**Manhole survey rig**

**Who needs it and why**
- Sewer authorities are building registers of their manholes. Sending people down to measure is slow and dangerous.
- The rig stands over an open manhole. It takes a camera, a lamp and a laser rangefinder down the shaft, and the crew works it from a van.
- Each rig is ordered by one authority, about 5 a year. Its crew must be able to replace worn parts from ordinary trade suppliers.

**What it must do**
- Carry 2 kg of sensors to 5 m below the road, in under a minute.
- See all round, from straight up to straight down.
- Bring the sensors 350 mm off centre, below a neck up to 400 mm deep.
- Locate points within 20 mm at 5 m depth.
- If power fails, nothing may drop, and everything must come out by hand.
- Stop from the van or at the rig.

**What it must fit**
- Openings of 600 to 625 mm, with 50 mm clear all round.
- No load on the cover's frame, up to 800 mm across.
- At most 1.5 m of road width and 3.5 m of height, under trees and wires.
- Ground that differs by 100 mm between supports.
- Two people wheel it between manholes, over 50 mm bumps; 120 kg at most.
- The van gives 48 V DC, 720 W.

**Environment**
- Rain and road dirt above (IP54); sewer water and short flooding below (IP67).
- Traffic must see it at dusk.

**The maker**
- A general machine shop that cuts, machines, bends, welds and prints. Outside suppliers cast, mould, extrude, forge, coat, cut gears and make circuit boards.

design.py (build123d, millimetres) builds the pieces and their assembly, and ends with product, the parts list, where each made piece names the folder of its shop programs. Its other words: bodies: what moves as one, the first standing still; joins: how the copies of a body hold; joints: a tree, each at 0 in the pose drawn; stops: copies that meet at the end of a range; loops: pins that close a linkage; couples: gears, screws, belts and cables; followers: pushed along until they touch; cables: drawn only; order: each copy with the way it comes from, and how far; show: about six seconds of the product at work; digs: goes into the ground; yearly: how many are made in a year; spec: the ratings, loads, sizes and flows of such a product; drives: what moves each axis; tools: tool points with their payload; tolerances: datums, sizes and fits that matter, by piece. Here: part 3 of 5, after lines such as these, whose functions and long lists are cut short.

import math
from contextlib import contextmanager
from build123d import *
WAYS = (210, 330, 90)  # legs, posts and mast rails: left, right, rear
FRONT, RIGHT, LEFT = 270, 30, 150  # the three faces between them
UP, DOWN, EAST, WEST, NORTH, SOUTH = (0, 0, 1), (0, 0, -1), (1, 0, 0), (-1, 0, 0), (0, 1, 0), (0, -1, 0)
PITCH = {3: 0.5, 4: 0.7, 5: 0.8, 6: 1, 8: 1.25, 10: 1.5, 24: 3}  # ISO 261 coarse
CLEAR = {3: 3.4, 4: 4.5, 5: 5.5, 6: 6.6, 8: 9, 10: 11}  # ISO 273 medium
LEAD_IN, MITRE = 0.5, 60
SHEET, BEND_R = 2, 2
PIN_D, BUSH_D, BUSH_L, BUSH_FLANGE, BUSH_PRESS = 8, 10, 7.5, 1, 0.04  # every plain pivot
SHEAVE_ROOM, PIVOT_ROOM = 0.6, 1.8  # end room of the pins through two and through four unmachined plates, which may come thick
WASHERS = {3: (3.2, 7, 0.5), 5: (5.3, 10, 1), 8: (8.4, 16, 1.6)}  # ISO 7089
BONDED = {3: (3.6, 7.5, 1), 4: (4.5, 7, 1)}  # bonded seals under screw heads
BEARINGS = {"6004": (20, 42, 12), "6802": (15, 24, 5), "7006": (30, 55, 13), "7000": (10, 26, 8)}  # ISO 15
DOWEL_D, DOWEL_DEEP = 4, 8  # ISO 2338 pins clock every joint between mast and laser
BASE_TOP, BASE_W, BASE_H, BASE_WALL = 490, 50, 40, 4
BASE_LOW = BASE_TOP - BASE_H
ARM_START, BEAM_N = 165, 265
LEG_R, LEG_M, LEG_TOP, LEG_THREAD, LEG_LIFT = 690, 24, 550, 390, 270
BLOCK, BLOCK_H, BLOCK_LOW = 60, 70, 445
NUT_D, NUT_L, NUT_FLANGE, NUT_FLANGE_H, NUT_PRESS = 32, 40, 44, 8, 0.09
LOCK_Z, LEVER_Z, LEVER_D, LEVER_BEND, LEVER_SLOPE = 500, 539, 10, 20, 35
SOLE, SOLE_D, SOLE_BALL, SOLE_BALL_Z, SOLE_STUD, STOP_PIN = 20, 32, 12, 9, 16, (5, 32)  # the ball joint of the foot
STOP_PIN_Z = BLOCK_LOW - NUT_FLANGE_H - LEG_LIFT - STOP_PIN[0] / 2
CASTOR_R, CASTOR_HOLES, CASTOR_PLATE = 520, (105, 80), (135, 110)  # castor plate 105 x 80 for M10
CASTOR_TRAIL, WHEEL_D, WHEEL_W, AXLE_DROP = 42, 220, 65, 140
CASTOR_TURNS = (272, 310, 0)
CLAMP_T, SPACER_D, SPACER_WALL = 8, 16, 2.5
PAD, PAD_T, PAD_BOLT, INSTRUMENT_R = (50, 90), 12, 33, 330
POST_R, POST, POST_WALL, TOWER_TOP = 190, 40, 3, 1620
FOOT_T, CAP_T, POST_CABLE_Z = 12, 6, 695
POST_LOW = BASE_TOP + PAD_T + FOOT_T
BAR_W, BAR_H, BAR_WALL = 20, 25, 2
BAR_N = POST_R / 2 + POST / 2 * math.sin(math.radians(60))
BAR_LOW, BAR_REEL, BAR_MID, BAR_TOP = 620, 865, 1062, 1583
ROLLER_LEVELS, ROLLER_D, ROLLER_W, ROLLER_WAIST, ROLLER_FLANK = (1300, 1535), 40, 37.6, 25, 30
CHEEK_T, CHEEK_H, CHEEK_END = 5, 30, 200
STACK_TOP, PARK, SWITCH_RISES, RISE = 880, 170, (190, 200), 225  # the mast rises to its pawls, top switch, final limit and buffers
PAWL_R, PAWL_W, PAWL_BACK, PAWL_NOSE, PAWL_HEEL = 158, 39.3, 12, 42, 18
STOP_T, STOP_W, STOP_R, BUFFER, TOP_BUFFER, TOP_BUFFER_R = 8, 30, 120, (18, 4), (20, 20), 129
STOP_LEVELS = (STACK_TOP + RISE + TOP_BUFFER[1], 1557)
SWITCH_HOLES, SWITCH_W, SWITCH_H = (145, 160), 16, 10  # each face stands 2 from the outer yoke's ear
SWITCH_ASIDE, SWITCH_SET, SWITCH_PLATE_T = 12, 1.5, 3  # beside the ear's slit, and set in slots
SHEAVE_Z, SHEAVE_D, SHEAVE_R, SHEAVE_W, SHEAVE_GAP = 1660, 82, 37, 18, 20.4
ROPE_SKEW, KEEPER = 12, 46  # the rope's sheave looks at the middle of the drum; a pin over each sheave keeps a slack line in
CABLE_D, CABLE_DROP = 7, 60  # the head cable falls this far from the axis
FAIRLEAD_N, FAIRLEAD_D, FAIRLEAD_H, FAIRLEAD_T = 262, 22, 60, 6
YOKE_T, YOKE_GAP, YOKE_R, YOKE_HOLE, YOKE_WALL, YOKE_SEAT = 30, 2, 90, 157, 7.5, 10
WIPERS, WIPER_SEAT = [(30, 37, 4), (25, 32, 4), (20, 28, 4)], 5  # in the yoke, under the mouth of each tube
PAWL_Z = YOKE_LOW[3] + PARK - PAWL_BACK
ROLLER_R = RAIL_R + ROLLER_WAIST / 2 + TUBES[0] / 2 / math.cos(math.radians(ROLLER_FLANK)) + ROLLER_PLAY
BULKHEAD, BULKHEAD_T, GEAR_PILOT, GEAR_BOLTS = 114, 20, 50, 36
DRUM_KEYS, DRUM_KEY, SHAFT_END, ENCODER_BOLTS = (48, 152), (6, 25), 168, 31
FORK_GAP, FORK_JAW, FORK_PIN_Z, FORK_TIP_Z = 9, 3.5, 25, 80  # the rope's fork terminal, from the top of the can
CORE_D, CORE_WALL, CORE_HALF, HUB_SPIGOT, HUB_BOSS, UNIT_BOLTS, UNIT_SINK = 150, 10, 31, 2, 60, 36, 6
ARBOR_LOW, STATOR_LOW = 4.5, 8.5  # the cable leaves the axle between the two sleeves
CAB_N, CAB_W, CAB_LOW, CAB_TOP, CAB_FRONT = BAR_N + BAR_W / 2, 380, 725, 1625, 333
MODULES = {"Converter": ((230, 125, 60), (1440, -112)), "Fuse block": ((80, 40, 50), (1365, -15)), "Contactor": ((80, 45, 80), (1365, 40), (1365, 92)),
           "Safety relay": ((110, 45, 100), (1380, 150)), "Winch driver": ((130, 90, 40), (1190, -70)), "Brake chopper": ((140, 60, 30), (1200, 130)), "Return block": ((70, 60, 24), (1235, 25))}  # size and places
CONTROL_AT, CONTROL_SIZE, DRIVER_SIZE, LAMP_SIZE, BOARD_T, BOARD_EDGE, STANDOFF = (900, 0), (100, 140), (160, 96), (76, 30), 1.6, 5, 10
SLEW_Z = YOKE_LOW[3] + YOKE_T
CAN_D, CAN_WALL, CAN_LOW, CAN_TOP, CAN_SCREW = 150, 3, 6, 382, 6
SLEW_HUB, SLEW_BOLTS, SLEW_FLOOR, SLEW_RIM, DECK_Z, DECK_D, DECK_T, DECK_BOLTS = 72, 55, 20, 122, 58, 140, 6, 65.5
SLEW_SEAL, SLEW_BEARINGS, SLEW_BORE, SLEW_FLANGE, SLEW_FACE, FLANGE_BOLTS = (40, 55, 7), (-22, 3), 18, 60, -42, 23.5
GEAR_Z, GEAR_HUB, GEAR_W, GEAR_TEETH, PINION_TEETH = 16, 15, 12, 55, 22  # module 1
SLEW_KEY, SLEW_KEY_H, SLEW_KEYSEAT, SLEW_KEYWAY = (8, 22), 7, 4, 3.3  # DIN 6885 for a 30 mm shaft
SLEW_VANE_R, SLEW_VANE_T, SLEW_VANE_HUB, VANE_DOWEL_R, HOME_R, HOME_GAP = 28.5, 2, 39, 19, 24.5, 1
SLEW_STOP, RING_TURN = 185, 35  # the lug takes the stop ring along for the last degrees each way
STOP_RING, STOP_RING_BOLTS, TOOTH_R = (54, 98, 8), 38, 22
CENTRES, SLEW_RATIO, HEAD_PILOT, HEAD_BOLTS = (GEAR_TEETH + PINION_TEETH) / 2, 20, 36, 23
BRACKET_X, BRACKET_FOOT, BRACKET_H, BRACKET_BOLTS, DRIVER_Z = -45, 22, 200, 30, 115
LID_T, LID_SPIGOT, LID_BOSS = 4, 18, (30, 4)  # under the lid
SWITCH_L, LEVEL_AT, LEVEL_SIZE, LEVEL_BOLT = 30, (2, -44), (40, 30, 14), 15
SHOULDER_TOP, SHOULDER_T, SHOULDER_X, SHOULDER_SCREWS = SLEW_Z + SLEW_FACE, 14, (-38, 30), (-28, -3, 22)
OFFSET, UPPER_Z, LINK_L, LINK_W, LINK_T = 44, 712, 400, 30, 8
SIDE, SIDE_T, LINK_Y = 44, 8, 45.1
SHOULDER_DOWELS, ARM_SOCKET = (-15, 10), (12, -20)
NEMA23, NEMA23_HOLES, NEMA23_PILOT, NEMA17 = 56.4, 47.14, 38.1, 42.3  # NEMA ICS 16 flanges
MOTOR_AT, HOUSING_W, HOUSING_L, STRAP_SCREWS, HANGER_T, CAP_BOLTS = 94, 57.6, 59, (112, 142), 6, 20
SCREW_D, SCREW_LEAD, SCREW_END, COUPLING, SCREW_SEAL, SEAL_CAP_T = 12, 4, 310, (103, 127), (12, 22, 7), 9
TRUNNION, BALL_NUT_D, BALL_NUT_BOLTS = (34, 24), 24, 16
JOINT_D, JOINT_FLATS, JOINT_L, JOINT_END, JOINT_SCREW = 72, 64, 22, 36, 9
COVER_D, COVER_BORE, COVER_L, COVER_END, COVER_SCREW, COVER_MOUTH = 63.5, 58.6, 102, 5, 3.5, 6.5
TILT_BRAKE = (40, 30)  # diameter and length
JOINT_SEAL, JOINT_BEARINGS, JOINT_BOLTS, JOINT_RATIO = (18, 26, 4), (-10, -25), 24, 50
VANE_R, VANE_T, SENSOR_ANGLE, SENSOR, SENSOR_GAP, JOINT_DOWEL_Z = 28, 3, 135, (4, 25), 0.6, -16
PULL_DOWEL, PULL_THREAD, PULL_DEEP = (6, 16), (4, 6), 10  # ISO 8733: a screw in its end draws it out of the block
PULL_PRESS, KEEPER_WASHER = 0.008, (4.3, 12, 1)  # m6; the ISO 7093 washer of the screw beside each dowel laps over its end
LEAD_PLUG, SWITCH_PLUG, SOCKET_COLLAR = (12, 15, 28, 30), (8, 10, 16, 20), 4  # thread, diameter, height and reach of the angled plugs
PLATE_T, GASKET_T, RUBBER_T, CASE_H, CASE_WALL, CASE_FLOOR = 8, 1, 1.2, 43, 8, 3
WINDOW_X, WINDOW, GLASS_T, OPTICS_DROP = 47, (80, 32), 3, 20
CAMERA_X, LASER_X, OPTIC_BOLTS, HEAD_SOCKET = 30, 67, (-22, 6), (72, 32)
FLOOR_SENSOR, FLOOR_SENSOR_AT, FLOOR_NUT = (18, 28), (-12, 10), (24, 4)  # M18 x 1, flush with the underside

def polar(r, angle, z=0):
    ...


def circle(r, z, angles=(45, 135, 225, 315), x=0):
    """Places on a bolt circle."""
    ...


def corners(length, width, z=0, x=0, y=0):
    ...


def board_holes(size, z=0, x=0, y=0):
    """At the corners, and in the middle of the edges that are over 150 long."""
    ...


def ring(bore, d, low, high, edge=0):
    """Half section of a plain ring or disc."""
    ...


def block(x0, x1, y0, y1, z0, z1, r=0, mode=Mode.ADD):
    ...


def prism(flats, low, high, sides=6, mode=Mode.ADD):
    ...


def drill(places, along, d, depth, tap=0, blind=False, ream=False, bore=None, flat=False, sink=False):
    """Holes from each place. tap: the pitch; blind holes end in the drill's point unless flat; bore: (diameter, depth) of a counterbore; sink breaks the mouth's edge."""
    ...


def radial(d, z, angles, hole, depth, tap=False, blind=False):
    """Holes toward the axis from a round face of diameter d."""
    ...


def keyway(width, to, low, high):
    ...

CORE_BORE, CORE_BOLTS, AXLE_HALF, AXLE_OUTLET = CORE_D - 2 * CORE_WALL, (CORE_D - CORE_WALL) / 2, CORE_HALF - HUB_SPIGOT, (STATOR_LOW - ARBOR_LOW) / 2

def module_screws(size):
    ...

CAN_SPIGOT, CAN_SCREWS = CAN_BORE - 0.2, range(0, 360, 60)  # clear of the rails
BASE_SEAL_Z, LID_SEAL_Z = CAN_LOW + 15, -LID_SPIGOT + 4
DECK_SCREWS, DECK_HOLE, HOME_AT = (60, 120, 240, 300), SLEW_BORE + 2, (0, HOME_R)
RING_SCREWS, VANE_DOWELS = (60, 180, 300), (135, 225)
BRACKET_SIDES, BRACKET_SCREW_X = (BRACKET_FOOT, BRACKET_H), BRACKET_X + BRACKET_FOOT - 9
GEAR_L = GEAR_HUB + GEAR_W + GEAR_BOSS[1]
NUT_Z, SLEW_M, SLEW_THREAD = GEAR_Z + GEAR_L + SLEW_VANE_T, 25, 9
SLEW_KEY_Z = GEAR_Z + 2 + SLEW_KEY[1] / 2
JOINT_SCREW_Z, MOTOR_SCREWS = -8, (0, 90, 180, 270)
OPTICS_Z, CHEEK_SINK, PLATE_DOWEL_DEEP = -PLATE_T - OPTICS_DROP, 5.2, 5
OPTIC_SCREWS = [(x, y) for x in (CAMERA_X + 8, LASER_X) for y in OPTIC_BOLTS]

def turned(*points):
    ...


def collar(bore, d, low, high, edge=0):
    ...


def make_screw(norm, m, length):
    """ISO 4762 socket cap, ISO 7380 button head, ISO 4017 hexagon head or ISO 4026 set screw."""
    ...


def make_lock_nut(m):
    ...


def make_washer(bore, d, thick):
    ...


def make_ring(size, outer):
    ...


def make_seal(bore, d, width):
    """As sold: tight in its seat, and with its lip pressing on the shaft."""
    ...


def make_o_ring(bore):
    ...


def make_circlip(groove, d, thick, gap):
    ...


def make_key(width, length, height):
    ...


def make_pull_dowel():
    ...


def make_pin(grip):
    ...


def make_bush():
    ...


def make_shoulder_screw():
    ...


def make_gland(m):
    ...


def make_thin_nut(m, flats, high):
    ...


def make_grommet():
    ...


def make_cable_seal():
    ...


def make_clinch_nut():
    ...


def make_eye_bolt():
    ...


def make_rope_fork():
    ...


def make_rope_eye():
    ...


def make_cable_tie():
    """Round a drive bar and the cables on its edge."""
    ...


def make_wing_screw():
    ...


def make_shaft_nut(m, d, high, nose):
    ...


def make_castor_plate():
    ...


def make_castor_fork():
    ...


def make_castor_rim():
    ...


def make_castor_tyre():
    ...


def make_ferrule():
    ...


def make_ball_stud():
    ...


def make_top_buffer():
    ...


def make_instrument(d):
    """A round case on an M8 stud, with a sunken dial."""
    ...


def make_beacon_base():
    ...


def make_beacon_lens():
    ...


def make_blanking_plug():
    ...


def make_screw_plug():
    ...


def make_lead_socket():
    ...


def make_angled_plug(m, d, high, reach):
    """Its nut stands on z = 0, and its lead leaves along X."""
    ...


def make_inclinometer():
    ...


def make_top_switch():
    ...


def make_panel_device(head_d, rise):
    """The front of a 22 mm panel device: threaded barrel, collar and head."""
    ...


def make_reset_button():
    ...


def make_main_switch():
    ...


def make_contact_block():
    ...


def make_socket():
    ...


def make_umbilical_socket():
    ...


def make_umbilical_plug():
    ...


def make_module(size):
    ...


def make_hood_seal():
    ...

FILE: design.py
def make_reel_unit(d, low):
    """The turning part of the spring cassette or the slip ring; it is screwed to the hub."""
    with BuildPart() as unit:
        revolve(ring(37.4, d, low, AXLE_HALF, 1), Axis.Z)
        drill(circle(UNIT_BOLTS, AXLE_HALF, (0, 180)), DOWN, 4, 10)
    return unit.part


def make_reel_sleeve(low):
    with BuildPart() as sleeve:
        revolve(ring(25, 37, low, AXLE_HALF - 1), Axis.Z)
        radial(37, low + 4, [90], 4, 7)
    return sleeve.part


def make_camera():
    with BuildPart() as camera:
        block(CAMERA_X - 19, CAMERA_X + 19, -34, 26, OPTICS_Z - 18, -PLATE_T, r=2)
        with Locations(Location((CAMERA_X, -39, OPTICS_Z - 1), (90, 0, 0))):
            Cylinder(13, 12)
        drill([(x, y, -PLATE_T) for x, y in OPTIC_SCREWS[:2]], DOWN, 3, 6)
    return camera.part


def make_rangefinder():
    with BuildPart() as laser:
        block(LASER_X - 14, LASER_X + 14, -44, 18, OPTICS_Z - 12, -PLATE_T, r=2)
        drill([(LASER_X - 4, -44, OPTICS_Z - 1)], NORTH, 14, 2)
        drill([(LASER_X + 9, -44, OPTICS_Z - 1)], NORTH, 6, 2)
        drill([(x, y, -PLATE_T) for x, y in OPTIC_SCREWS[2:]], DOWN, 3, 6)
    return laser.part


def make_window():
    with BuildPart() as glass:
        block(-WINDOW[0] / 2, WINDOW[0] / 2, -WINDOW[1] / 2, WINDOW[1] / 2, 0, GLASS_T, r=5)
    return glass.part


# ================================================================ bought: drives. The mounting face is z = 0 and the output points to +Z
def stepped_hole(*steps):
    """The room for a shaft: (diameter, from, to) for each step."""
    for d, low, high in steps:
        revolve(ring(0, d, low, high), Axis.Z, mode=Mode.SUBTRACT)


def stepped_shaft(*steps):
    for d, low, high in steps:
        revolve(ring(0, d, low, high), Axis.Z)


def make_stator(side, front, length, shaft):
    with BuildPart() as stator:
        with Locations((0, 0, front - length / 2)):
            Box(side, side, length)
        chamfer(stator.edges().filter_by(Axis.Z), 4.5)
        stepped_hole((shaft + 0.1, front - length + 2, front), (0.55 * side + 0.4, front - length + 7, front - 7))
    return stator.part


def make_rotor(side, front, length, shaft, tip):
    with BuildPart() as rotor:
        stepped_shaft((shaft, front - length + 3, tip), (0.55 * side, front - length + 7.2, front - 7.2))
    return rotor.part


def make_slew_gearhead():
    with BuildPart() as case:
        stepped_shaft((HEAD_PILOT - 0.04, 0, 3), (56, -52, 0))
        block(-NEMA23 / 2, NEMA23 / 2, -NEMA23 / 2, NEMA23 / 2, -60, -52, r=7)
        stepped_hole((15.1, -13, 3), (44, -54, -13), (9, -60, -54))
        drill(circle(HEAD_BOLTS, 0), DOWN, 4, 10)
    return case.part


def make_slew_output():
    with BuildPart() as output:
        stepped_shaft((9.98, 3, 33), (15, -13.2, 3), (40, -34, -13.2))
        block(4, 6.3, -1.49, 1.49, 12, 32)  # its key
    return output.part


def make_joint_gearhead():
    with BuildPart() as case:
        stepped_shaft((23.96, 0, 2), (54, -4, 0), (42, -42, -4))
        prism(NEMA17, -42, 2, sides=4, mode=Mode.INTERSECT)
        stepped_hole((12.1, -9, 2), (33, -37, -9), (6, -42, -37))
        drill(circle(JOINT_BOLTS, 0, MOTOR_SCREWS), DOWN, CLEAR[3], 4)
    return case.part


def make_joint_output():
    with BuildPart() as output:
        stepped_shaft((7.98, 2, 22), (12, -9.2, 2), (30, -24, -9.2))
        block(3, 4.9, -0.99, 0.99, 7, 20)  # its key
    return output.part


def make_tilt_stator():
    with BuildPart() as stator:
        add(make_stator(NEMA17, -42, 34, 5))
        stepped_hole((5.1, -76, -42))
    return stator.part


def make_tilt_rotor():
    with BuildPart() as rotor:
        add(make_rotor(NEMA17, -42, 34, 5, -24.5))
        stepped_shaft((5, -98, -70), (24, -86, -82))  # the brake's disc
    return rotor.part


def make_arm_stator():
    with BuildPart() as stator:
        add(make_stator(NEMA23, 0, 56, 8))
        stepped_shaft((NEMA23_PILOT, 0, 1.6))
        stepped_hole((8.1, -56, 1.6))
        for x, y, _ in corners(NEMA23_HOLES, NEMA23_HOLES):
            block(*sorted((x - math.copysign(4.8, x), 2 * x)), *sorted((y - math.copysign(4.8, y), 2 * y)), -56, -5, r=4, mode=Mode.SUBTRACT)
        drill(corners(NEMA23_HOLES, NEMA23_HOLES), DOWN, 5.1, 5)
        with Locations(facing((-NEMA23 / 2, *ARM_SOCKET), WEST)):  # its M12 socket
            Cylinder(LEAD_PLUG[0] / 2, SOCKET_COLLAR + 8, align=(Align.CENTER, Align.CENTER, Align.MIN))
    return stator.part


def make_brake(d, front, length, back=3):
    with BuildPart() as brake:
        revolve(ring(0, d, front - length, front, 1), Axis.Z)
        stepped_hole((12.4, front - length + back, front), (d - 9, front - 10.2, front - 5.8))
    return brake.part


def make_arm_rotor():
    with BuildPart() as rotor:
        add(make_rotor(NEMA23, 0, 56, 8, 21))
        stepped_shaft((8, -78, -50), (36, -66, -62))  # the brake's disc
    return rotor.part


def make_coupling():
    with BuildPart() as coupling:
        revolve(ring(8, 20, -COUPLING[1], -COUPLING[0], LEAD_IN), Axis.Z)
        for z in (-COUPLING[0] - 5, 5 - COUPLING[1]):
            radial(20, z, [0], 4, 7)
    return coupling.part


def make_ball_screw():
    shoulder = -MOTOR_AT - HOUSING_L
    return turned((0, -SCREW_END), (SCREW_D / 2, -SCREW_END, LEAD_IN), (SCREW_D / 2, shoulder), (5, shoulder), (5, -COUPLING[1] - 1), (4, -COUPLING[1] - 1), (4, -MOTOR_AT - 22, LEAD_IN), (0, -MOTOR_AT - 22))


def make_ball_nut():
    with BuildPart() as nut:
        stepped_shaft((BALL_NUT_D - 0.02, 0, 30), (40, -10, 0))
        block(-15, 15, -30, 30, -10, 30, mode=Mode.INTERSECT)
        stepped_hole((SCREW_D + 0.1, -10, 30))
        drill(circle(BALL_NUT_BOLTS, 0), DOWN, CLEAR[4], 10)
    return nut.part


def make_winch_gearbox():
    with BuildPart() as case:
        stepped_shaft((GEAR_PILOT - 0.04, 0, 2.5), (90, -80, 0))
        stepped_hole((36.1, -38, 2.5), (68, -72, -38), (13, -80, -72))
        drill(circle(GEAR_BOLTS, 0), DOWN, 6, 14)
    return case.part


def make_winch_output():
    with BuildPart() as output:
        stepped_shaft((36, -38.2, 2), (62, -56, -38.2))
        stepped_hole((20.03, -36, 2))
        keyway(DRUM_KEY[0] + 0.02, 12.8, -36, 2)
    return output.part


def make_winch_stator():
    with BuildPart() as stator:
        revolve(ring(0, 80, -162, -80, 1), Axis.Z)
        stepped_hole((12.1, -162, -80), (46.6, -150, -92))
    return stator.part


def make_winch_rotor():
    with BuildPart() as rotor:
        stepped_shaft((12, -194, -56.5), (46, -149.8, -92.2), (46, -172, -168))  # shaft, armature and brake disc
        prism(8, -208, -194)  # a cordless drill on it winds the mast up against the brake
    return rotor.part


def make_encoder():
    with BuildPart() as body:
        stepped_shaft((72, 0, 2), (50, 2, 26))
        stepped_hole((18.2, 0, 26))
        drill(circle(ENCODER_BOLTS, 0, (90, 270)), UP, CLEAR[4], 2)
    return body.part


def make_encoder_hub():
    with BuildPart() as hub:
        revolve(ring(12, 18, 1, 26), Axis.Z)
        revolve(ring(12, 24, 26.1, 34), Axis.Z)
        revolve(ring(12, 18, 26, 26.1), Axis.Z)
        radial(24, 30, [0], 4, 7)
    return hub.part


# ================================================================ parts list
ALLOY, BENT, STEEL, FREE = "aluminium 6061-T6", "aluminium 5052-H32", "stainless steel 304", "stainless steel 303"
MADE = {  # material, finish: the pieces
    (ALLOY, "aluminium"): "Base arm, Winch beam, Reel beam, Leg block, Castor clamp, Castor spacer, Pad, Post, Post foot, Post cap, Crossbar, Top bar, Cabinet bar, Roller cheek, Stop plate, "
                          "Park cheek, Park pawl, Switch plate, Rope cheek, Left rope cheek, Cable cheek, Fairlead arm, Tube cap, Winch tube, Bearing end, Motor end, Bulkhead, Saddle, "
                          "Reel core, Reel hub, Reel post, Axle plate, Connection box, Tray corner, Motor deck, Lamp block",
    (ALLOY, "anodised aluminium"): "Outer yoke, Second yoke, Third yoke, Mast foot, Slew housing, Can, Can lid, Link tie, Joint block, Joint cover, Tilt cover, Tilt fork, Head cheek, Sensor plate, "
                                   "Sensor case, Wrist plate, Drum, Stop ring",
    (ALLOY, "dark grey anodised aluminium"): "Shoulder plate, Shoulder cheek, Drive bar, Guide bar, Screw housing, Bearing cap, Hanger, Trunnion",
    (BENT, "aluminium"): "Reel disc, Box lid, Socket plate, Cabinet tray, Hood, Hood side, Hood strap, Rain roof, Board bracket",
    (STEEL, "stainless steel"): "Leg, Leg lever, Outer tube, Second tube, Third tube, Inner tube, Cross plate, Roller sleeve, Slew vane",
    (FREE, "stainless steel"): "Guide roller, Drum shaft, Reel axle, Slew shaft, Slew spacer, Joint shaft",
    ("alloy steel 42CrMo4", "bright steel"): "Slew gear, Slew pinion",
    ("phosphor bronze", "bronze"): "Leg nut, Second guide, Third guide, Inner guide, Second ring, Third ring, Inner ring",
    ("acetal (POM)", "light grey plastic"): "Sheave, Fairlead, Deck bush",
    ("rubber EPDM", "black rubber"): "Head gasket, Pilot gasket, Reel gasket, Stop buffer",
    ("foam", "black rubber"): "Box gasket",
    ("FR4", "green plastic"): "Control board, Driver board, Lamp board",
}
pieces, makers = {}, {}
for (material, finish), names in MADE.items():
    for name in names.split(", "):
        folder = name.lower().replace(" ", "_")
        pieces[name], makers[name] = {"folder": folder, "material": material, "finish": finish}, (globals()["make_" + folder],)


def thread(male, d, start, end, pitch=None):
    """start and end: points, or heights on the piece's own axis."""
    start, end = ([0, 0, p] if isinstance(p, (int, float)) else list(p) for p in (start, end))
    return {"male": male, "d": d, "pitch": pitch or PITCH[d], "from": start, "to": end}


def tapped_holes(m, places, along, depth):
    return [thread(False, m, place, Vector(place) + Vector(along) * depth) for place in places]

def buy(name, sold_as, maker, material=None, finish=None, grams=None, threads=None, **more):
    given = {"bought": sold_as, "material": material, "finish": finish, "grams": grams, "threads": threads, **more}
    pieces[name], makers[name] = {key: value for key, value in given.items() if value}, maker
    return name


pieces["Leg"]["threads"] = [thread(True, LEG_M, LEG_TOP - LEG_THREAD, LEG_TOP)]
pieces["Slew shaft"]["threads"] = [thread(True, SLEW_M, NUT_Z + 0.5, NUT_Z + SLEW_THREAD, 1.5)]
pieces["Leg nut"]["threads"] = [thread(False, LEG_M, -NUT_FLANGE_H, NUT_L)]

FORK_GRIP, SHEAVE_GRIP, PIVOT_GRIP = FORK_GAP + 2 * FORK_JAW + 0.2, SHEAVE_GAP + 2 * CHEEK_T + SHEAVE_ROOM, 2 * (LINK_Y + LINK_T) + PIVOT_ROOM
for name, grip in (("Fork pin", FORK_GRIP), ("Sheave pin", SHEAVE_GRIP), ("Pivot pin", PIVOT_GRIP)):
    buy(name, f"stainless clevis pin with groove, {PIN_D} x {grip + 3:.0f}", (make_pin, grip), FREE, "stainless steel", round(0.4 * grip + 4))
for size, (bore, d, width) in BEARINGS.items():
    for outer, part in enumerate(("inner", "outer")):
        if size[0] == "6":
            buy(f"Bearing {size} {part}", f"BEARING {size}", (make_ring, size, outer))
        else:
            buy(f"Bearing {size} {part}", f"angular contact ball bearing {size} 2RS, {bore} x {d} x {width}, paired for light preload", (make_ring, size, outer), "bearing steel", "bright steel", {"7006": (40, 75), "7000": (6, 13)}[size][outer])
buy("E-clip", "DIN6799 6", (make_circlip, 6, 12, 0.7, 5.3), flexible=True)
buy("Bush", "flanged composite bush 8 x 10 x 7.5, flange 15", (make_bush,), "bronze with PTFE lining", "grey steel", 2)
buy("Shoulder screw", "shoulder screw 8 x 10, M6, ISO 7379, A2", (make_shoulder_screw,), STEEL, "stainless steel", 11, [thread(True, 6, 0, -11)])
buy("Circlip", "shaft circlip DIN 471 22 x 1.2", (make_circlip, 21, 27, 1.2, 4), "spring steel", "blackened steel", 1.5, flexible=True)
buy("Joint circlip", "shaft circlip DIN 471 15 x 1", (make_circlip, 14.3, 18.4, 1, 3.3), "spring steel", "blackened steel", 0.7, flexible=True)
buy("Drum key", "parallel key DIN 6885 A 6 x 6 x 25", (make_key, *DRUM_KEY, DRUM_KEY[0]), "steel C45", "bright steel", 7)
buy("Slew key", "parallel key DIN 6885 A 8 x 7 x 22", (make_key, *SLEW_KEY, SLEW_KEY_H), "steel C45", "bright steel", 9)
buy("Pull dowel", "dowel pin with pulling thread M4 and air flat, ISO 8733, 6 m6 x 16, A1", (make_pull_dowel,), FREE, "stainless steel", 3)
buy("Arm stop", "ISO2338 8x16", (collar, 0, PIN_D, 0, 2 * SIDE_T, 0.8), finish="stainless steel")
buy("Wave washer", "DIN137 M8", (make_washer, 8.4, 16, 0.5), finish="stainless steel")
buy("Top buffer", "rubber buffer 20 x 20, one stud M6", (make_top_buffer,), "rubber NR", "black rubber", 14, [thread(True, 6, 0, 10)])
buy("Screw plug", "screw plug DIN908 M8x1 with sealing ring, A2", (make_screw_plug,), STEEL, "stainless steel", 4, [thread(True, 8, 0, -8, 1)])
buy("Large washer M4", "large plain washer ISO 7093, 4.3 x 12 x 1, A2", (collar, *KEEPER_WASHER[:2], 0, KEEPER_WASHER[2]), STEEL, "stainless steel", 0.8)
for m, size in WASHERS.items():
    buy(f"Washer M{m}", f"ISO7089 M{m}", (make_washer, *size), finish="stainless steel")
for m, size in BONDED.items():
    buy(f"Bonded seal M{m}", f"bonded seal M{m}, {size[0]} x {size[1]} x {size[2]}, stainless with a nitrile lip", (make_washer, *size), STEEL, "stainless steel", 0.2)
buy("Rope fork", "swaged fork terminal for 4 mm wire rope, 8 mm pin, A4", (make_rope_fork,), "stainless steel 316", "stainless steel", 45)
buy("Rope eye", "swaged flat eye for 4 mm wire rope, M5, A4", (make_rope_eye,), "stainless steel 316", "stainless steel", 5)
buy("Cable tie", "cable tie 3.6 x 140, nylon, 180 N", (make_cable_tie,), "PA6", "black plastic", 0.6, flexible=True)
for m in (3, 5, 10):
    buy(f"Lock nut M{m}", f"ISO10511 M{m}", (make_lock_nut, m))
buy("Slew nut", "bearing lock nut KM 5, M25 x 1.5", (make_shaft_nut, SLEW_M, 38, 7, 37), "steel C45", "blackened steel", 30, [thread(False, SLEW_M, 0, 7, 1.5)])
buy("Screw nut", "slotted bearing lock nut M10 x 1", (make_shaft_nut, 10, 18, 8, 14.5), "steel C45", "blackened steel", 9, [thread(False, 10, 0, 8, 1)])
buy("Slew seal", "shaft seal 40 x 55 x 7, NBR", (make_seal, *SLEW_SEAL), "rubber NBR", "black rubber", 16)
buy("Joint seal", "shaft seal 18 x 26 x 4, NBR", (make_seal, *JOINT_SEAL), "rubber NBR", "black rubber", 2)
buy("Screw seal", "shaft seal 12 x 22 x 7, NBR", (make_seal, *SCREW_SEAL), "rubber NBR", "black rubber", 4)
for name, size in zip(("Second", "Third", "Inner"), WIPERS):
    buy(f"{name} wiper", "wiper ring with a light lip and no spring, {} x {} x {}, NBR".format(*size), (make_seal, *size), "rubber NBR", "black rubber", 3)
buy("Can O-ring", "ORING 142x1.5", (make_o_ring, 142))
buy("Cover O-ring", "ORING 56x1.5", (make_o_ring, 56))
buy("Gland M12", "GLAND M12", (make_gland, 12), finish="black plastic")
buy("Gland M16", "GLAND M16", (make_gland, 16), finish="black plastic")
buy("Gland nut", "lock nut for a cable gland, M12 x 1.5", (make_thin_nut, 12, 17, 5), "PA6", "black plastic", 1, [thread(False, 12, 0, 5, 1.5)])
buy("Gland nut M16", "lock nut for a cable gland, M16 x 1.5", (make_thin_nut, 16, 22, 5), "PA6", "black plastic", 1.5, [thread(False, 16, 0, 5, 1.5)])
buy("Grommet", "soft cable grommet for a 12 mm hole in a 3 mm wall", (make_grommet,), "rubber EPDM", "black rubber", 1)
buy("Cable seal", "slit multi-hole cable gland insert for leads with plugs, 18 mm, six cables, IP67", (make_cable_seal,), "rubber NBR", "black rubber", 3)
buy("Switch nut", "ISO4035 M8x1", (make_thin_nut, 8, 13, 4), finish="stainless steel")
buy("Stop pin", "ISO2338 5x32", (collar, 0, STOP_PIN[0], 0, STOP_PIN[1], LEAD_IN))
buy("Clinch nut", "CLINCH M4", (make_clinch_nut,))
buy("Standoff", f"STANDOFF M3x{STANDOFF}", (collar, 3, 4.2, 0, STANDOFF))
buy("Eye bolt", "eye bolt DIN 580 M8, A2, 140 kg", (make_eye_bolt,), STEEL, "stainless steel", 55, [thread(True, 8, 0, -13)])
buy("Wing screw", "wing screw DIN 316 M8 x 20 with nylon tip", (make_wing_screw,), STEEL, "stainless steel", 22, [thread(True, 8, 0, -20)])
FOOT = "swivel levelling foot M8 x 16 on a ball joint, base 32, 200 kg"
buy("Ferrule", FOOT, (make_ferrule,), "PA6-GF30", "dark grey plastic", 10)
buy("Ball stud", FOOT, (make_ball_stud,), FREE, "stainless steel", 18, [thread(True, 8, SOLE, SOLE + SOLE_STUD)])
buy("Blanking plug", "blanking plug M16 x 1.5", (make_blanking_plug,), "PA6", "grey plastic", 2, [thread(True, 16, 0, -8, 1.5)])
buy("Hood seal", "edge seal profile, EPDM, joined to a frame 900 x 380", (make_hood_seal,), "rubber EPDM", "dark grey rubber", 140)
buy("Window", "toughened glass 80 x 32 x 3", (make_window,), "glass", "clear", 19)

CASTOR = "swivel castor, plate 135 x 110, pneumatic wheel 2.50-4, 220 x 65, 75 kg"
buy("Castor plate", CASTOR, (make_castor_plate,), "mild steel S235", "zinc steel", 650)
buy("Castor fork", CASTOR, (make_castor_fork,), "mild steel S235", "zinc steel", 1050)
buy("Castor rim", CASTOR, (make_castor_rim,), "mild steel S235", "zinc steel", 650)
buy("Castor tyre", CASTOR, (make_castor_tyre,), "rubber NR", "black rubber", 650)
buy("Bubble level", "circular bubble level 36 mm, 5 minutes, M8 stud", (make_instrument, 36), "brass", "black paint", 45, [thread(True, 8, 0, -10)])
buy("Compass", "liquid-damped compass 56 mm, M8 stud", (make_instrument, 56), "brass", "black paint", 70, [thread(True, 8, 0, -10)])
BEACON = "LED beacon 24 V 2 W, red, IP65, M16 stem"
buy("Beacon base", BEACON, (make_beacon_base,), "PC", "grey plastic", 35, [thread(True, 16, 0, -12, 1.5), thread(True, 40, 10, 16, 1.5)])
buy("Beacon lens", BEACON, (make_beacon_lens,), "PC", "#d8301c plastic", 45, [thread(False, 40, 10, 16.5, 1.5)])
buy("Top switch", "inductive proximity switch 24 V, block 30 x 16 x 10, 5 mm on any metal", (make_top_switch,), "PBT-GF30", "black plastic", 12)
buy("Final limit", "inductive safety switch 24 V, two channels that open when damped, block 30 x 16 x 10, 5 mm on any metal", (make_top_switch,), "PBT-GF30", "yellow plastic", 12)
buy("Proximity switch", "inductive proximity switch 24 V, M8 x 1 x 30 with M8 connector, 2 mm on any metal, IP68", (collar, 0, 8, -SWITCH_L, 0, 0.3), STEEL, "stainless steel", 10,
    [thread(True, 8, 0, -SWITCH_L, 1)])
buy("Home sensor", "inductive proximity switch 24 V, smooth barrel 4 x 25, 1.5 mm on any metal, IP68", (collar, 0, SENSOR[0], -SENSOR[1], 0, 0.3), STEEL, "stainless steel", 2)
buy("Inclinometer", "two-axis inclinometer 0.02 degrees with heading gyro, 24 V 0.5 W, RS-485", (make_inclinometer,), "aluminium", "black paint", 40)
buy("Switch plug", "circular cable plug M8 A, 3 pins, angled, 60 V, 3 A, IP67", (make_angled_plug, *SWITCH_PLUG), "TPU", "black plastic", 5, [thread(False, 8, 0, 6, 1)])
LEAD_CONNECTOR = "keyed circular connector M12 A, 8 pins, 30 V 2 A, IP67, panel half with O-ring and angled cable half"
buy("Lead plug", LEAD_CONNECTOR, (make_angled_plug, *LEAD_PLUG), "TPU", "black plastic", 18, [thread(False, 12, 0, 8, 1)])
buy("Lead socket", LEAD_CONNECTOR, (make_lead_socket,), "brass", "nickel", 14,
    [thread(True, 16, 0, -COVER_END, 1.5), thread(True, 12, SOCKET_COLLAR, SOCKET_COLLAR + 8, 1)])
RESET = "push button for a 22 mm hole, blue, IP65, 1 NO contact 24 V 6 A"
buy("Reset button", RESET, (make_reset_button,), "PA6", "blue plastic", 18, [thread(True, 22, 0, -13, 1.5)])
buy("Reset contacts", RESET, (make_contact_block,), "PA6", "grey plastic", 25, [thread(False, 22, 0, -13, 1.5)])
STOP_BUTTON, MAIN_SWITCH = "emergency stop mushroom for a 22 mm hole, IP65, 2 NC contacts 24 V 6 A", "rotary main switch 22 mm, 2 poles, 60 V 20 A"
buy("Stop button", STOP_BUTTON, (make_panel_device, 40, 39), "PA6", "red plastic", 28, [thread(True, 22, 0, -13, 1.5)])
buy("Stop contacts", STOP_BUTTON, (make_contact_block,), "PA6", "grey plastic", 32, [thread(False, 22, 0, -13, 1.5)])
buy("Main switch", MAIN_SWITCH, (make_main_switch,), "PA6", "dark grey plastic", 22, [thread(True, 22, 0, -13, 1.5)])
buy("Main contacts", MAIN_SWITCH, (make_contact_block,), "PA6", "grey plastic", 50, [thread(False, 22, 0, -13, 1.5)])
SOCKET, UMBILICAL = "circular connector M12 A, 8 pins, panel socket, 30 V 2 A", "keyed hybrid connector M23, 2 power contacts 60 V 30 A and 10 signal contacts, IP67"
buy("Socket", SOCKET, (make_socket,), "brass", "black plastic", 20, [thread(True, 16, 0, -15, 1.5)])
buy("Socket nut", SOCKET, (make_thin_nut, 16, 19, 3), "brass", "nickel", 3, [thread(False, 16, 0, 3, 1.5)])
buy("Umbilical socket", UMBILICAL, (make_umbilical_socket,), "brass", "nickel", 45, [thread(True, 20, 0, -7, 1.5), thread(True, 23, 4, 16, 1)])
buy("Umbilical plug", UMBILICAL, (make_umbilical_plug,), "PA6", "black plastic", 60, [thread(False, 23, 4, 16, 1)])
for name, sold_as, finish, grams in (("Converter", "DC-DC converter 48 V to 24 V 30 A, 720 W, fused", "aluminium", 1500),
                                     ("Fuse block", "fuse block 32 V for blade fuses, with 25 A, 7.5 A and 2 A", "black plastic", 90),
                                     ("Return block", "terminal block for the 0 V returns, 6 bridged ways to 6 mm2, 60 V 41 A", "blue plastic", 60),
                                     ("Contactor", "DC contactor 24 V 32 A, two poles and a mirror contact", "grey plastic", 330),
                                     ("Safety relay", "safety relay 24 V, two two-channel inputs, monitored reset and contactor feedback", "yellow plastic", 300),
                                     ("Winch driver", "four-quadrant DC motor driver 24 V, 12 A, limited to 22 A peak, with current monitor", "black paint", 450),
                                     ("Brake chopper", "shunt regulator 27 V with its resistor, 80 W for 60 s", "aluminium", 300)):
    size = MODULES[name][0]
    buy(name, sold_as, (make_module, size), "aluminium", finish, grams, tapped_holes(4, module_screws(size), UP, 8))
SPRING, SLIP_RING = "constant-torque spring cassette, 1.2 N m, 15 turns, bore 25", "pancake slip ring, bore 25, 86 across, 10 ways, 24 V 5 A, IP65"
UNIT_HOLES = tapped_holes(4, circle(UNIT_BOLTS, AXLE_HALF, (0, 180)), DOWN, 10)
buy("Spring case", SPRING, (make_reel_unit, 124, ARBOR_LOW + 8.5), "stainless spring steel 301", "black plastic", 620, UNIT_HOLES)
buy("Spring arbor", SPRING, (make_reel_sleeve, ARBOR_LOW), FREE, "stainless steel", 100, tapped_holes(4, [(0, 18.5, ARBOR_LOW + 4)], SOUTH, 6))
buy("Slip ring rotor", SLIP_RING, (make_reel_unit, 86, STATOR_LOW + 8.5), "aluminium", "black paint", 150, UNIT_HOLES)
buy("Slip ring stator", SLIP_RING, (make_reel_sleeve, STATOR_LOW), "aluminium", "aluminium", 40, tapped_holes(4, [(0, 18.5, STATOR_LOW + 4)], SOUTH, 6))
buy("Camera", "zoom block camera 24 V 3 W, 10 x, addressed RS-485 control, balanced video, 38 x 38 x 72", (make_camera,), "aluminium", "black paint", 150, tapped_holes(3, [(x, y, -PLATE_T) for x, y in OPTIC_SCREWS[:2]], DOWN, 6))
buy("Rangefinder", "laser rangefinder module 24 V 1 W, class 2, 2 mm in 10 m, addressed RS-485", (make_rangefinder,), "aluminium", "black paint", 90, tapped_holes(3, [(x, y, -PLATE_T) for x, y in OPTIC_SCREWS[2:]], DOWN, 6))
ULTRASONIC = "ultrasonic distance sensor 24 V 0.5 W, M18 x 1 x 28 with its nut, 40 to 500 mm, 0 to 10 V, IP67"
buy("Floor sensor", ULTRASONIC, (collar, 0, FLOOR_SENSOR[0], 0, FLOOR_SENSOR[1], 0.3), "PBT-GF30", "black plastic", 15, [thread(True, FLOOR_SENSOR[0], 0, FLOOR_SENSOR[1], 1)])
buy("Floor sensor nut", ULTRASONIC, (make_thin_nut, FLOOR_SENSOR[0], *FLOOR_NUT), "brass", "nickel", 7, [thread(False, FLOOR_SENSOR[0], 0, FLOOR_NUT[1], 1)])

WINCH_MOTOR = "DC motor 24 V 200 W 3000 rpm with planetary gearbox size 90, 90:1, 110 N m, hollow output 20, spring-applied brake 1 N m and hexagon shaft end, IP54"
buy("Winch gearbox", WINCH_MOTOR, (make_winch_gearbox,), "alloy steel", "grey steel", 2100, tapped_holes(6, circle(GEAR_BOLTS, 0), DOWN, 14))
buy("Winch output", WINCH_MOTOR, (make_winch_output,), "alloy steel", "bright steel", 600)
buy("Winch stator", WINCH_MOTOR, (make_winch_stator,), "electrical steel", "black paint", 1500)
buy("Winch rotor", WINCH_MOTOR, (make_winch_rotor,), "electrical steel", "copper", 800)
buy("Winch brake", WINCH_MOTOR, (make_brake, 56, -162, 29, 0), "mild steel S235", "zinc steel", 350)
ENCODER = "absolute multi-turn encoder 24 V, RS-485 and 2048 lines, hollow shaft 12, IP67"
buy("Encoder", ENCODER, (make_encoder,), "aluminium", "aluminium", 150)
buy("Encoder hub", ENCODER, (make_encoder_hub,), FREE, "stainless steel", 40, [thread(False, 4, (12, 0, 30), (6, 0, 30))])
SLEW_MOTOR = "NEMA 23 stepper motor 1.2 N m 1.5 A with low-backlash planetary gearbox 20:1, 15 arc minutes, 20 N m, keyed shaft 10"
buy("Slew gearhead", SLEW_MOTOR, (make_slew_gearhead,), "alloy steel", "grey steel", 560, tapped_holes(4, circle(HEAD_BOLTS, 0), DOWN, 10))
buy("Slew output", SLEW_MOTOR, (make_slew_output,), "alloy steel", "bright steel", 240)
buy("Slew stator", SLEW_MOTOR, (make_stator, NEMA23, -60, 56, 8), "electrical steel", "black paint", 520)
buy("Slew rotor", SLEW_MOTOR, (make_rotor, NEMA23, -60, 56, 8, -34.5), "electrical steel", "bright steel", 180)
ARM_MOTOR = "NEMA 23 stepper motor 1.2 N m 1.5 A with spring-applied brake 1 N m 24 V and M12 socket, IP65"
buy("Arm stator", ARM_MOTOR, (make_arm_stator,), "electrical steel", "black paint", 520,
    [thread(True, 12, *[(-NEMA23 / 2 - SOCKET_COLLAR - s, *ARM_SOCKET) for s in (0, 8)], 1)])
buy("Arm rotor", ARM_MOTOR, (make_arm_rotor,), "electrical steel", "bright steel", 190)
buy("Arm brake", ARM_MOTOR, (make_brake, 56, -56, 29), "mild steel S235", "blackened steel", 350)
buy("Coupling", "beam coupling 8 to 8, 20 x 24, 2 N m", (make_coupling,), "aluminium", "aluminium", 16,
    tapped_holes(4, [(10, 0, -COUPLING[0] - 5), (10, 0, 5 - COUPLING[1])], WEST, 6))
BALL_SCREW = "stainless ball screw and nut 12 x 4 with wipers, thread 145 long behind a ground land, 4 kN"
buy("Ball screw", BALL_SCREW, (make_ball_screw,), "stainless steel 420", "bright steel", 150, [thread(True, 10, -COUPLING[1] - 1, -COUPLING[1] - 11, 1)])
buy("Ball nut", BALL_SCREW, (make_ball_nut,), "stainless steel 420", "grey steel", 137)
JOINT_MOTOR = "NEMA 17 stepper motor 0.26 N m 1.2 A with low-backlash planetary gearbox 50:1, 20 arc minutes, 6 N m, keyed shaft 8"
buy("Joint gearhead", JOINT_MOTOR, (make_joint_gearhead,), "alloy steel", "grey steel", 210)
buy("Joint output", JOINT_MOTOR, (make_joint_output,), "alloy steel", "bright steel", 90)
buy("Joint stator", JOINT_MOTOR, (make_stator, NEMA17, -42, 34, 5), "electrical steel", "black paint", 165)
buy("Joint rotor", JOINT_MOTOR, (make_rotor, NEMA17, -42, 34, 5, -24.5), "electrical steel", "bright steel", 55)
TILT_MOTOR = "NEMA 17 stepper motor 0.26 N m 1.2 A with spring-applied brake 0.2 N m 24 V and low-backlash planetary gearbox 50:1, 20 arc minutes, 6 N m, keyed shaft 8"
buy("Tilt gearhead", TILT_MOTOR, (make_joint_gearhead,), "alloy steel", "grey steel", 210)
buy("Tilt output", TILT_MOTOR, (make_joint_output,), "alloy steel", "bright steel", 90)
buy("Tilt stator", TILT_MOTOR, (make_tilt_stator,), "electrical steel", "black paint", 165)
buy("Tilt rotor", TILT_MOTOR, (make_tilt_rotor,), "electrical steel", "bright steel", 65)
buy("Tilt brake", TILT_MOTOR, (make_brake, TILT_BRAKE[0], -76, TILT_BRAKE[1]), "mild steel S235", "blackened steel", 160)

# ================================================================ assembly, in the order of work
# Screws and shaft nuts that have no lock nut are set in medium thread locker, which also seals those in the cabinet's wall; glued pins are set in retaining compound,
# and the screw housing's motor and cap on flange sealant.
places, bodies, joins, order, joints, couples, followers, stops = {}, {"frame": []}, [], [], [], [], [], []
open_steps = [order]
FLIP = Rot(180, 0, 0)


def spoke(angle, r=0, z=0, t=0):
    """A frame whose X points away from the mast."""
    return Rot(0, 0, angle) * Pos(r, t, z)


def facing(at, along, x=None):
    return Plane(at, x_dir=x, z_dir=along).location


def point(place, at=(0, 0, 0)):
    return [round(v, 3) for v in (place * Pos(at)).position]


def toward(place, way=UP):
    return [round(v, 6) for v in (place * Pos(way)).position - place.position]


def copy(piece, place, body):
    places.setdefault(piece, []).append(place)
    name = f"{piece}-{len(places[piece])}"
    bodies.setdefault(body, []).append(name)
    return name


def step(names, way, travel):
    steps = open_steps[-1]
    steps.append({"put": names, "from": list(way), "travel": travel} if steps else {"put": names})


def then(way, travel):
    """A second straight move, further out, for the last step."""
    last = open_steps[-1][-1]
    last["path"] = [list(Vector(last.pop("from")) * last.pop("travel")), list(Vector(way) * travel)]


def put(piece, place, body="frame", way=UP, travel=60, **fixed):
    """One copy, brought in from its own direction way; weld=, press= and so on name what it is joined to."""
    name = copy(piece, place, body)
    step([name], toward(place, way), travel)
    for how, others in fixed.items():
        joins.extend([name, other, how] for other in ([others] if isinstance(others, str) else others))
    return name


def unit(place, parts, way=UP, travel=60):
    """A bought unit: (piece, body) or (piece, body, its own place in the unit) for each part."""
    names = [copy(piece, place * own[0] if own else place, body) for piece, body, *own in parts]
    step(names, toward(place, way), travel)
    return names


@contextmanager
def group(name, way=UP, travel=100):
    """What is put inside is built aside first."""
    open_steps.append([])
    yield
    steps = open_steps.pop()
    open_steps[-1].append({"group": name, "steps": steps})
    first = all("group" in s for s in open_steps[-1])
    open_steps[-1].append({"put": ["@" + name]} if first else {"put": ["@" + name], "from": list(way), "travel": travel})


def screws(m, length, place, spots, out=UP, body="frame", norm="ISO4762", clear=3):
    """Screws whose heads bear at the spots and face out."""
    kind = {"ISO4762": "Screw", "ISO7380": "Button screw", "ISO4017": "Bolt", "ISO4026": "Set screw"}[norm]
    name = buy(f"{kind} M{m}x{length}", f"{norm} M{m}x{length}", (make_screw, norm, m, length), finish="stainless steel")
    names = [copy(name, place * facing(spot, out), body) for spot in spots]
    step(names, toward(place, out), length + clear)
    return names


def washers(name, place, spots, out=UP, body="frame"):
    """Washers that lie at the spots; gives the spots on top of them."""
    step([copy(name, place * facing(spot, out), body) for spot in spots], toward(place, out), 14)
    return [Vector(spot) + Vector(out) * makers[name][-1] for spot in spots]


def radial_screws(m, length, place, d, z, angles, body="frame", norm="ISO7380"):
    return [screws(m, length, place, [polar(d / 2, a, z)], polar(1, a), body, norm)[0] for a in angles]


def bearing(size, place, outer, inner, way=UP, travel=40):
    """outer, inner: the bodies that its rings belong to."""
    return unit(place, [(f"Bearing {size} outer", outer), (f"Bearing {size} inner", inner)], way, travel)


def pressed(*pairs):
    joins.extend([a, b, "press"] for a, b in pairs)


def dowels(length, place, spots, out, body, into, deep=DOWEL_DEEP):
    """Dowel pins that face out at the spots, pressed so deep into a copy."""
    name = buy(f"Dowel {DOWEL_D}x{length}", f"ISO2338 {DOWEL_D}x{length}", (collar, 0, DOWEL_D, 0, length, 0.4), finish="stainless steel")
    names = [copy(name, place * facing(spot, out) * Pos(0, 0, -deep), body) for spot in spots]
    step(names, toward(place, out), deep + 3)
    pressed(*[(dowel, into) for dowel in names])


def pull_dowels(place, side, body, into):
    """The pair in one flat of a joint block, pressed in through the piece that lies on it."""
    for s in (-1, 1):
        put("Pull dowel", place * facing((s * JOINT_SCREW, side * (JOINT_FLATS / 2 - PULL_DEEP), JOINT_DOWEL_Z), (0, side, 0)), body, travel=25, press=into)


def plugged(place, body):
    """An angled plug on the M12 socket that stands at the place; its lead leaves along X."""
    put("Lead plug", place * Pos(0, 0, SOCKET_COLLAR), body, travel=10)


def switch_plug(face):
    """The place of the plug on a proximity switch whose face looks along Z."""
    return face * Pos(0, 0, 6 - SWITCH_L) * FLIP


def pin(piece, place, grip, body="frame"):
    """A clevis pin along the place's Z, centred, with its clip."""
    put(piece, place * Pos(0, 0, grip / 2 - 0.1), body, travel=grip + 8)
    put("E-clip", place * Pos(0, 0, -grip / 2 - 0.82), body, WEST, 14)


def bushed_wheel(piece, place, width, body, way, travel, sleeve=None):
    """The cheeks keep its two flanged bushes in."""
    with group(body, toward(place, way), travel):
        wheel = put(piece, place, body)
        for side in (place, place * FLIP):
            put("Bush", side * Pos(0, 0, width / 2), body, travel=12, press=wheel)
        if sleeve:
            put(sleeve, place, travel=width + 10)
    hinge(body, "frame", place)
    return wheel


def hinge(name, on, place, moves=None, **more):
    joints.append({"name": name, "type": "hinge", "on": on, "moves": moves or name, "at": point(place), "axis": toward(place), **more})


def geared(rotor, output, ratio, parts):
    couples.append({"follows": rotor, "drive": output, "ratio": ratio, "between": parts, "unit": True})


# ---------------------------------------------------------------- base and tower, TIG welded
FRONT_BEAM, RIGHT_BEAM = (spoke(face, BEAM_N, BASE_TOP - BASE_H / 2) * Rot(0, 0, 90) for face in (FRONT, RIGHT))
arm_places = [spoke(way, ARM_START, BASE_TOP - BASE_H / 2) for way in WAYS]
arms = [put("Base arm", arm_places[1])]
front_beam = put("Winch beam", FRONT_BEAM, weld=arms[0])
arms.insert(0, put("Base arm", arm_places[0], weld=front_beam))
right_beam = put("Reel beam", RIGHT_BEAM, weld=arms[1])
arms.append(put("Base arm", arm_places[2], weld=right_beam))
leg_blocks = [put("Leg block", spoke(way, LEG_R, BLOCK_LOW), way=EAST, weld=arm) for way, arm in zip(WAYS, arms)]
for way, arm in zip(WAYS, arms):
    put("Pad", spoke(way, POST_R, BASE_TOP), weld=arm)
INSTRUMENTS = spoke(WAYS[2], INSTRUMENT_R, BASE_TOP)
put("Pad", INSTRUMENTS, weld=arms[2])
TOP_SWITCH, FINAL_LIMIT = (spoke(way, 0, STACK_TOP + rise + SWITCH_H / 2, side * SWITCH_ASIDE) for way, side, rise in zip((WAYS[2], WAYS[0]), (1, -1), SWITCH_RISES))

with group("tower"):
    posts, top_bars = [], {}
    for way in WAYS:
        foot = put("Post foot", spoke(way, POST_R, POST_LOW - FOOT_T))
        posts.append(put("Post", spoke(way, POST_R, POST_LOW) * Rot(0, -90, 0), way=EAST, weld=foot))
        put("Post cap", spoke(way, POST_R, TOWER_TOP - CAP_T), weld=posts[-1])
    for face, ends in ((FRONT, posts[:2]), (RIGHT, posts[1:]), (LEFT, posts[::2])):
        for z in (BAR_REEL if face == RIGHT else BAR_LOW, BAR_MID, BAR_TOP):
            piece = "Cabinet bar" if face == LEFT and z > CAB_LOW else "Top bar" if (face, z) == (FRONT, BAR_TOP) else "Crossbar"
            top_bars[face] = put(piece, spoke(face, BAR_N, z) * Rot(0, 0, 90), way=SOUTH, weld=ends)
            if z == BAR_REEL:
                fairlead_arm = put("Fairlead arm", spoke(RIGHT, 0, z + BAR_H / 2), travel=30, weld=top_bars[face])
    stop_plates = [[put("Stop plate", spoke(way, 0, z), way=WEST, travel=40, weld=post) for way, post in zip(WAYS, posts)] for z in STOP_LEVELS]
    for switch, post in zip((TOP_SWITCH, FINAL_LIMIT), (posts[2], posts[0])):
        put("Switch plate", switch, way=WEST, travel=40, weld=post)
    for way, post in zip(WAYS, posts):
        for piece, r, z in (("Park cheek", PAWL_R, PAWL_Z), *[("Roller cheek", ROLLER_R, z) for z in ROLLER_LEVELS]):
            for t, out in ((POST / 2 + CHEEK_T, DOWN), (-POST / 2, UP)):
                put(piece, spoke(way, r, z, t) * Rot(90, 0, 0), way=out, travel=15, weld=post)
    for face, skew, pair in ((FRONT, ROPE_SKEW, ("Rope cheek", "Left rope cheek")), (RIGHT, 0, ("Cable cheek",) * 2)):
        for piece, t in zip(pair, (SHEAVE_GAP / 2 + CHEEK_T, -SHEAVE_GAP / 2)):
            put(piece, spoke(face + skew, 0, BAR_TOP, t) * Rot(90, 0, 0), way=EAST, travel=130, weld=top_bars[face])
for way in WAYS:
    for s in (-1, 1):
        screws(8, 25, spoke(way, POST_R, POST_LOW), washers("Washer M8", spoke(way, POST_R, POST_LOW), [(0, s * PAD_BOLT, 0)]))
        then(toward(spoke(way), EAST), 150)
buffers = [put("Stop buffer", spoke(way, 0, STOP_LEVELS[1] + STOP_T), way=WEST, travel=30, glue=plate) for way, plate in zip(WAYS, stop_plates[1])]
top_buffers = [put("Top buffer", spoke(way, TOP_BUFFER_R, STOP_LEVELS[0]), way=DOWN, travel=15) for way in WAYS]
FAIRLEAD = spoke(RIGHT, FAIRLEAD_N, BAR_REEL + BAR_H / 2 + FAIRLEAD_T)
put("Fairlead", FAIRLEAD, travel=30, press=fairlead_arm)
put("Circlip", FAIRLEAD * Pos(0, 0, -FAIRLEAD_T - 1.35), way=DOWN, travel=15)
for piece, side in (("Bubble level", 1), ("Compass", -1)):
    put(piece, INSTRUMENTS * Pos(0, side * PAD_BOLT, PAD_T), travel=20)

# ---------------------------------------------------------------- legs and castors
for k, (way, leg_block, turn) in enumerate(zip(WAYS, leg_blocks, CASTOR_TURNS), 1):
    axis, leg, swivel, wheel = spoke(way, LEG_R), f"leg {k}", f"castor {k}", f"wheel {k}"
    nut = put("Leg nut", axis * Pos(0, 0, BLOCK_LOW), way=DOWN, press=leg_block)
    rod = put("Leg", axis * Rot(0, 0, 45), leg, DOWN, 130)
    unit(axis, [("Ball stud", leg), ("Ferrule", f"sole {k}")], DOWN, 25)
    put("Leg lever", axis * Pos(0, 0, LEVER_Z) * Rot(0, 0, 45), leg, EAST, 40, glue=rod)
    stop = put("Stop pin", axis * Rot(0, 0, 45) * facing((-STOP_PIN[1] / 2, 0, STOP_PIN_Z), EAST), leg, travel=35, glue=rod)
    lock = put("Wing screw", axis * facing((LEG_M / 2 + 20, 0, LOCK_Z), EAST, NORTH), travel=25)
    joints.append({"name": leg, "type": "screw", "on": "frame", "moves": leg, "at": point(axis, (0, 0, BLOCK_LOW)), "axis": UP, "pitch": PITCH[LEG_M],
                   "range": [0, 360 * LEG_LIFT / PITCH[LEG_M]], "holds_by": [lock, rod]})
    stops.append({"joint": leg, "at": joints[-1]["range"][1], "between": [stop, nut]})
    hinge(f"sole {k}", leg, axis * Pos(0, 0, SOLE_BALL_Z))
    seat = spoke(way, CASTOR_R, BASE_LOW)
    fork = Rot(0, 0, turn - way)
    axle = fork * Location((CASTOR_TRAIL, 0, -AXLE_DROP), (90, 0, 0))
    step([copy("Castor spacer", seat * Pos(spot), "frame") for spot in corners(*CASTOR_HOLES)], UP, 50)
    unit(seat, [("Castor plate", "frame"), ("Castor fork", swivel, fork), ("Castor rim", wheel, axle), ("Castor tyre", wheel, axle)], DOWN, 40)
    put("Castor clamp", seat * Pos(0, 0, BASE_H), travel=20)
    for spot in corners(*CASTOR_HOLES, -4):
        screws(10, 65, seat, [spot], DOWN, norm="ISO4017")
        then(toward(seat * fork, (0, math.copysign(1, point(fork.inverse(), spot)[1]), 0)), 80)
    for spot in corners(*CASTOR_HOLES, BASE_H + CLAMP_T):
        put("Lock nut M10", seat * Pos(spot), travel=20)
    hinge(swivel, "frame", seat * Pos(0, 0, -16))
    hinge(wheel, swivel, seat * axle)

# ---------------------------------------------------------------- mast, with the slew unit on its foot
STAGES, SLEW = ("stage 1", "stage 2", "stage 3", "foot"), Pos(0, 0, SLEW_Z)
DECK = SLEW * Pos(0, 0, DECK_Z + DECK_T)
GEARHEAD, MESH = DECK * Pos(CENTRES, 0, 0) * FLIP, Rot(0, 0, 180 / PINION_TEETH)
DRIVER = DECK * facing((BRACKET_X + STANDOFF, 0, DRIVER_Z), EAST, UP)
LID = SLEW * Pos(0, 0, CAN_TOP)
EYE, SHOULDER = LID * Pos(0, 0, LID_T), Pos(0, 0, SHOULDER_TOP)
HOME_SWITCH, LEVEL = SLEW * Pos(*HOME_AT, NUT_Z + HOME_GAP) * FLIP, DECK * Pos(LEVEL_AT)
HOME_PLUG = switch_plug(HOME_SWITCH) * Rot(0, 0, 60)

def slew_unit(foot):
    """The arm's leads go up through shoulder plate, seal and shaft with their small plugs first, before the can is shut."""
    dowels(16, SLEW, circle(SLEW_BOLTS, 0, [FRONT]), UP, "foot", foot)
    housing = put("Slew housing", SLEW, "foot", travel=40)
    screws(6, 20, SLEW, circle(SLEW_BOLTS, -YOKE_SEAT), DOWN, "foot")
    rings = [bearing("7006", SLEW * Pos(0, 0, SLEW_BEARINGS[0]), "foot", "slew", DOWN)]
    put("Slew seal", SLEW * Pos(0, 0, -YOKE_T), "foot", DOWN, 15, press=housing)
    shaft = put("Slew shaft", SLEW, "slew", DOWN, 100)
    put("Slew spacer", SLEW, "slew", travel=70)
    rings.append(bearing("7006", SLEW * Pos(0, 0, SLEW_BEARINGS[1]), "foot", "slew", travel=60))
    put("Cable seal", SLEW * Pos(0, 0, SLEW_FACE), "slew", DOWN, 20, press=shaft)
    pressed(*[(outer, housing) for outer, _ in rings], *[(inner, shaft) for _, inner in rings])
    dowels(16, SHOULDER, [(FLANGE_BOLTS, 0, 0)], DOWN, "slew", shaft)
    put("Shoulder plate", SHOULDER, "slew", DOWN, 20)
    screws(5, 20, SHOULDER, circle(FLANGE_BOLTS, 3 - SHOULDER_T), DOWN, "slew")
    ring_seats = washers("Washer M8", SLEW, circle(STOP_RING_BOLTS, SLEW_FLOOR, RING_SCREWS), body="foot")
    stop_ring = put("Stop ring", SLEW * Pos(0, 0, ring_seats[0].Z), "slew stop", travel=45)
    ring_screws = [put("Shoulder screw", SLEW * Pos(spot), "foot", travel=30) for spot in circle(STOP_RING_BOLTS, SLEW_FLOOR, RING_SCREWS)]
    put("Slew key", SLEW * Pos(BEARINGS["7006"][0] / 2 - SLEW_KEYSEAT, 0, SLEW_KEY_Z), "slew", EAST, 6)
    then(UP, 50)
    with group("slew gear", UP, 45):
        gear = put("Slew gear", SLEW * Pos(0, 0, GEAR_Z), "slew")
        dowels(10, SLEW, circle(VANE_DOWEL_R, GEAR_Z + GEAR_L, VANE_DOWELS), UP, "slew", gear, DOWEL_DEEP + 0.2)
    put("Slew vane", SLEW * Pos(0, 0, GEAR_Z + GEAR_L), "slew", travel=20)
    put("Slew nut", SLEW * Pos(0, 0, NUT_Z), "slew", travel=20)
    with group("slew motor", UP, 40):
        deck = put("Motor deck", DECK * Pos(0, 0, -DECK_T), "foot")
        put("Deck bush", DECK * Pos(0, 0, -DECK_T), "foot", DOWN, 12, press=deck)
        _, output, stator, rotor = unit(GEARHEAD, [("Slew gearhead", "foot"), ("Slew output", "slew pinion", FLIP * MESH * FLIP), ("Slew stator", "foot"), ("Slew rotor", "slew rotor")], DOWN, 40)
        screws(4, 14, DECK, circle(HEAD_BOLTS, -DECK_T, x=CENTRES), DOWN, "foot")
        on_shaft = SLEW * Pos(CENTRES, 0, GEAR_Z + GEAR_HUB - 0.5) * MESH
        pinion = put("Slew pinion", on_shaft, "slew pinion", DOWN, 30)
        radial_screws(4, 4, on_shaft, 17.98, GEAR_W + 5.5, [180], "slew pinion", "ISO4026")
    screws(4, 12, DECK, circle(DECK_BOLTS, 0, DECK_SCREWS), body="foot")
    put("Proximity switch", HOME_SWITCH, "foot", DOWN, 20)
    put("Switch nut", DECK * Pos(*HOME_AT), "foot", travel=22)
    put("Switch plug", HOME_PLUG, "foot", travel=10)
    put("Inclinometer", LEVEL, "foot", travel=10)
    screws(4, 20, LEVEL, [(s * LEVEL_BOLT, 0, LEVEL_SIZE[2]) for s in (-1, 1)], body="foot")
    with group("board bracket", UP, 20):
        bracket = put("Board bracket", DECK * Pos(BRACKET_X + BRACKET_FOOT, 0, 0) * Rot(0, 0, 180), "foot")
        for spot in board_holes(DRIVER_SIZE, -STANDOFF):
            put("Standoff", DRIVER * Pos(spot), "foot", DOWN, 14, press=bracket)
    screws(4, 8, DECK, [(BRACKET_SCREW_X, s * BRACKET_BOLTS, SHEET) for s in (-1, 1)], body="foot")
    open_steps[-1].append({"put": [copy("Driver board", DRIVER, "foot")], "path": [[2 * v for v in toward(DRIVER, UP)], [0, 0, 180]]})
    screws(3, 10, DRIVER, board_holes(DRIVER_SIZE, BOARD_T), body="foot")
    put("Can O-ring", SLEW * Pos(0, 0, BASE_SEAL_Z), "foot", travel=250)
    put("Can", SLEW, "foot", travel=260)
    radial_screws(4, 10, SLEW, CAN_D, CAN_LOW + CAN_SCREW, CAN_SCREWS, "foot")
    with group("can lid", UP, 30):
        put("Can lid", LID, "foot")
        put("Can O-ring", LID * Pos(0, 0, LID_SEAL_Z), "foot", DOWN, 12)
        put("Eye bolt", EYE, "foot", travel=20)
        put("Gland M12", LID * Pos(polar(CABLE_DROP, RIGHT, LID_T)), "foot", travel=15)
    radial_screws(4, 10, LID, CAN_D, -CAN_SCREW, CAN_SCREWS, "foot")
    put("Rope fork", EYE, "foot", travel=30)
    pin("Fork pin", EYE * Location((0, 0, FORK_PIN_Z), (90, 0, 0)), FORK_GRIP, "foot")
    hinge("slew", "foot", SLEW, range=[-180, 180])
    hinge("slew stop", "foot", SLEW * Pos(0, 0, ring_seats[0].Z + STOP_RING[2] / 2), range=[-RING_TURN, RING_TURN])
    followers.append({"joint": "slew stop", "between": [stop_ring, gear], "pushed": True})
    stops.extend({"joint": "slew stop", "at": end, "between": [stop_ring, ring_screws[0]]} for end in (-RING_TURN, RING_TURN))
    hinge("slew pinion", "foot", GEARHEAD * FLIP)
    hinge("slew rotor", "foot", GEARHEAD * FLIP * Pos(0, 0, 88))
    couples.append({"follows": "slew pinion", "drive": "slew", "ratio": -GEAR_TEETH / PINION_TEETH, "between": [pinion, gear]})
    geared("slew rotor", "slew pinion", SLEW_RATIO, [rotor, output])


def cheek_bolt(axle):
    screws(5, 60, axle, washers("Washer M5", axle, [(0, 0, POST / 2 + CHEEK_T)]))
    put("Lock nut M5", axle * facing(washers("Washer M5", axle, [(0, 0, -POST / 2 - CHEEK_T)], DOWN)[0], DOWN), travel=12)


for k, (way, z) in enumerate([(way, z) for way in WAYS for z in ROLLER_LEVELS], 1):
    axle = spoke(way, ROLLER_R, z) * Rot(90, 0, 0)
    bushed_wheel("Guide roller", axle, ROLLER_W, f"roller {k}", WEST, 50, "Roller sleeve")
    cheek_bolt(axle)
for k, (way, post) in enumerate(zip(WAYS, posts), 1):  # the mast is parked on them to be wheeled, carried or opened
    axle, body = spoke(way, PAWL_R, PAWL_Z) * Rot(90, 0, 0), f"pawl {k}"
    with group(body, toward(axle, WEST), 50):
        pawl = put("Park pawl", axle * Pos(0, 0, -POST / 2), body)
        put("Roller sleeve", axle, travel=50)
        spring = put("Wave washer", axle * Pos(0, 0, PAWL_W - POST / 2), travel=10)
    cheek_bolt(axle)
    hinge(body, "frame", axle, range=[0, 90], after={"lift": -SWITCH_RISES[0]}, holds_by=[spring, pawl])
    stops += [{"joint": body, "at": end, "between": [pawl, post]} for end in (0, 90)]

SIZES, yokes = ("Outer", "Second", "Third", "Inner"), []
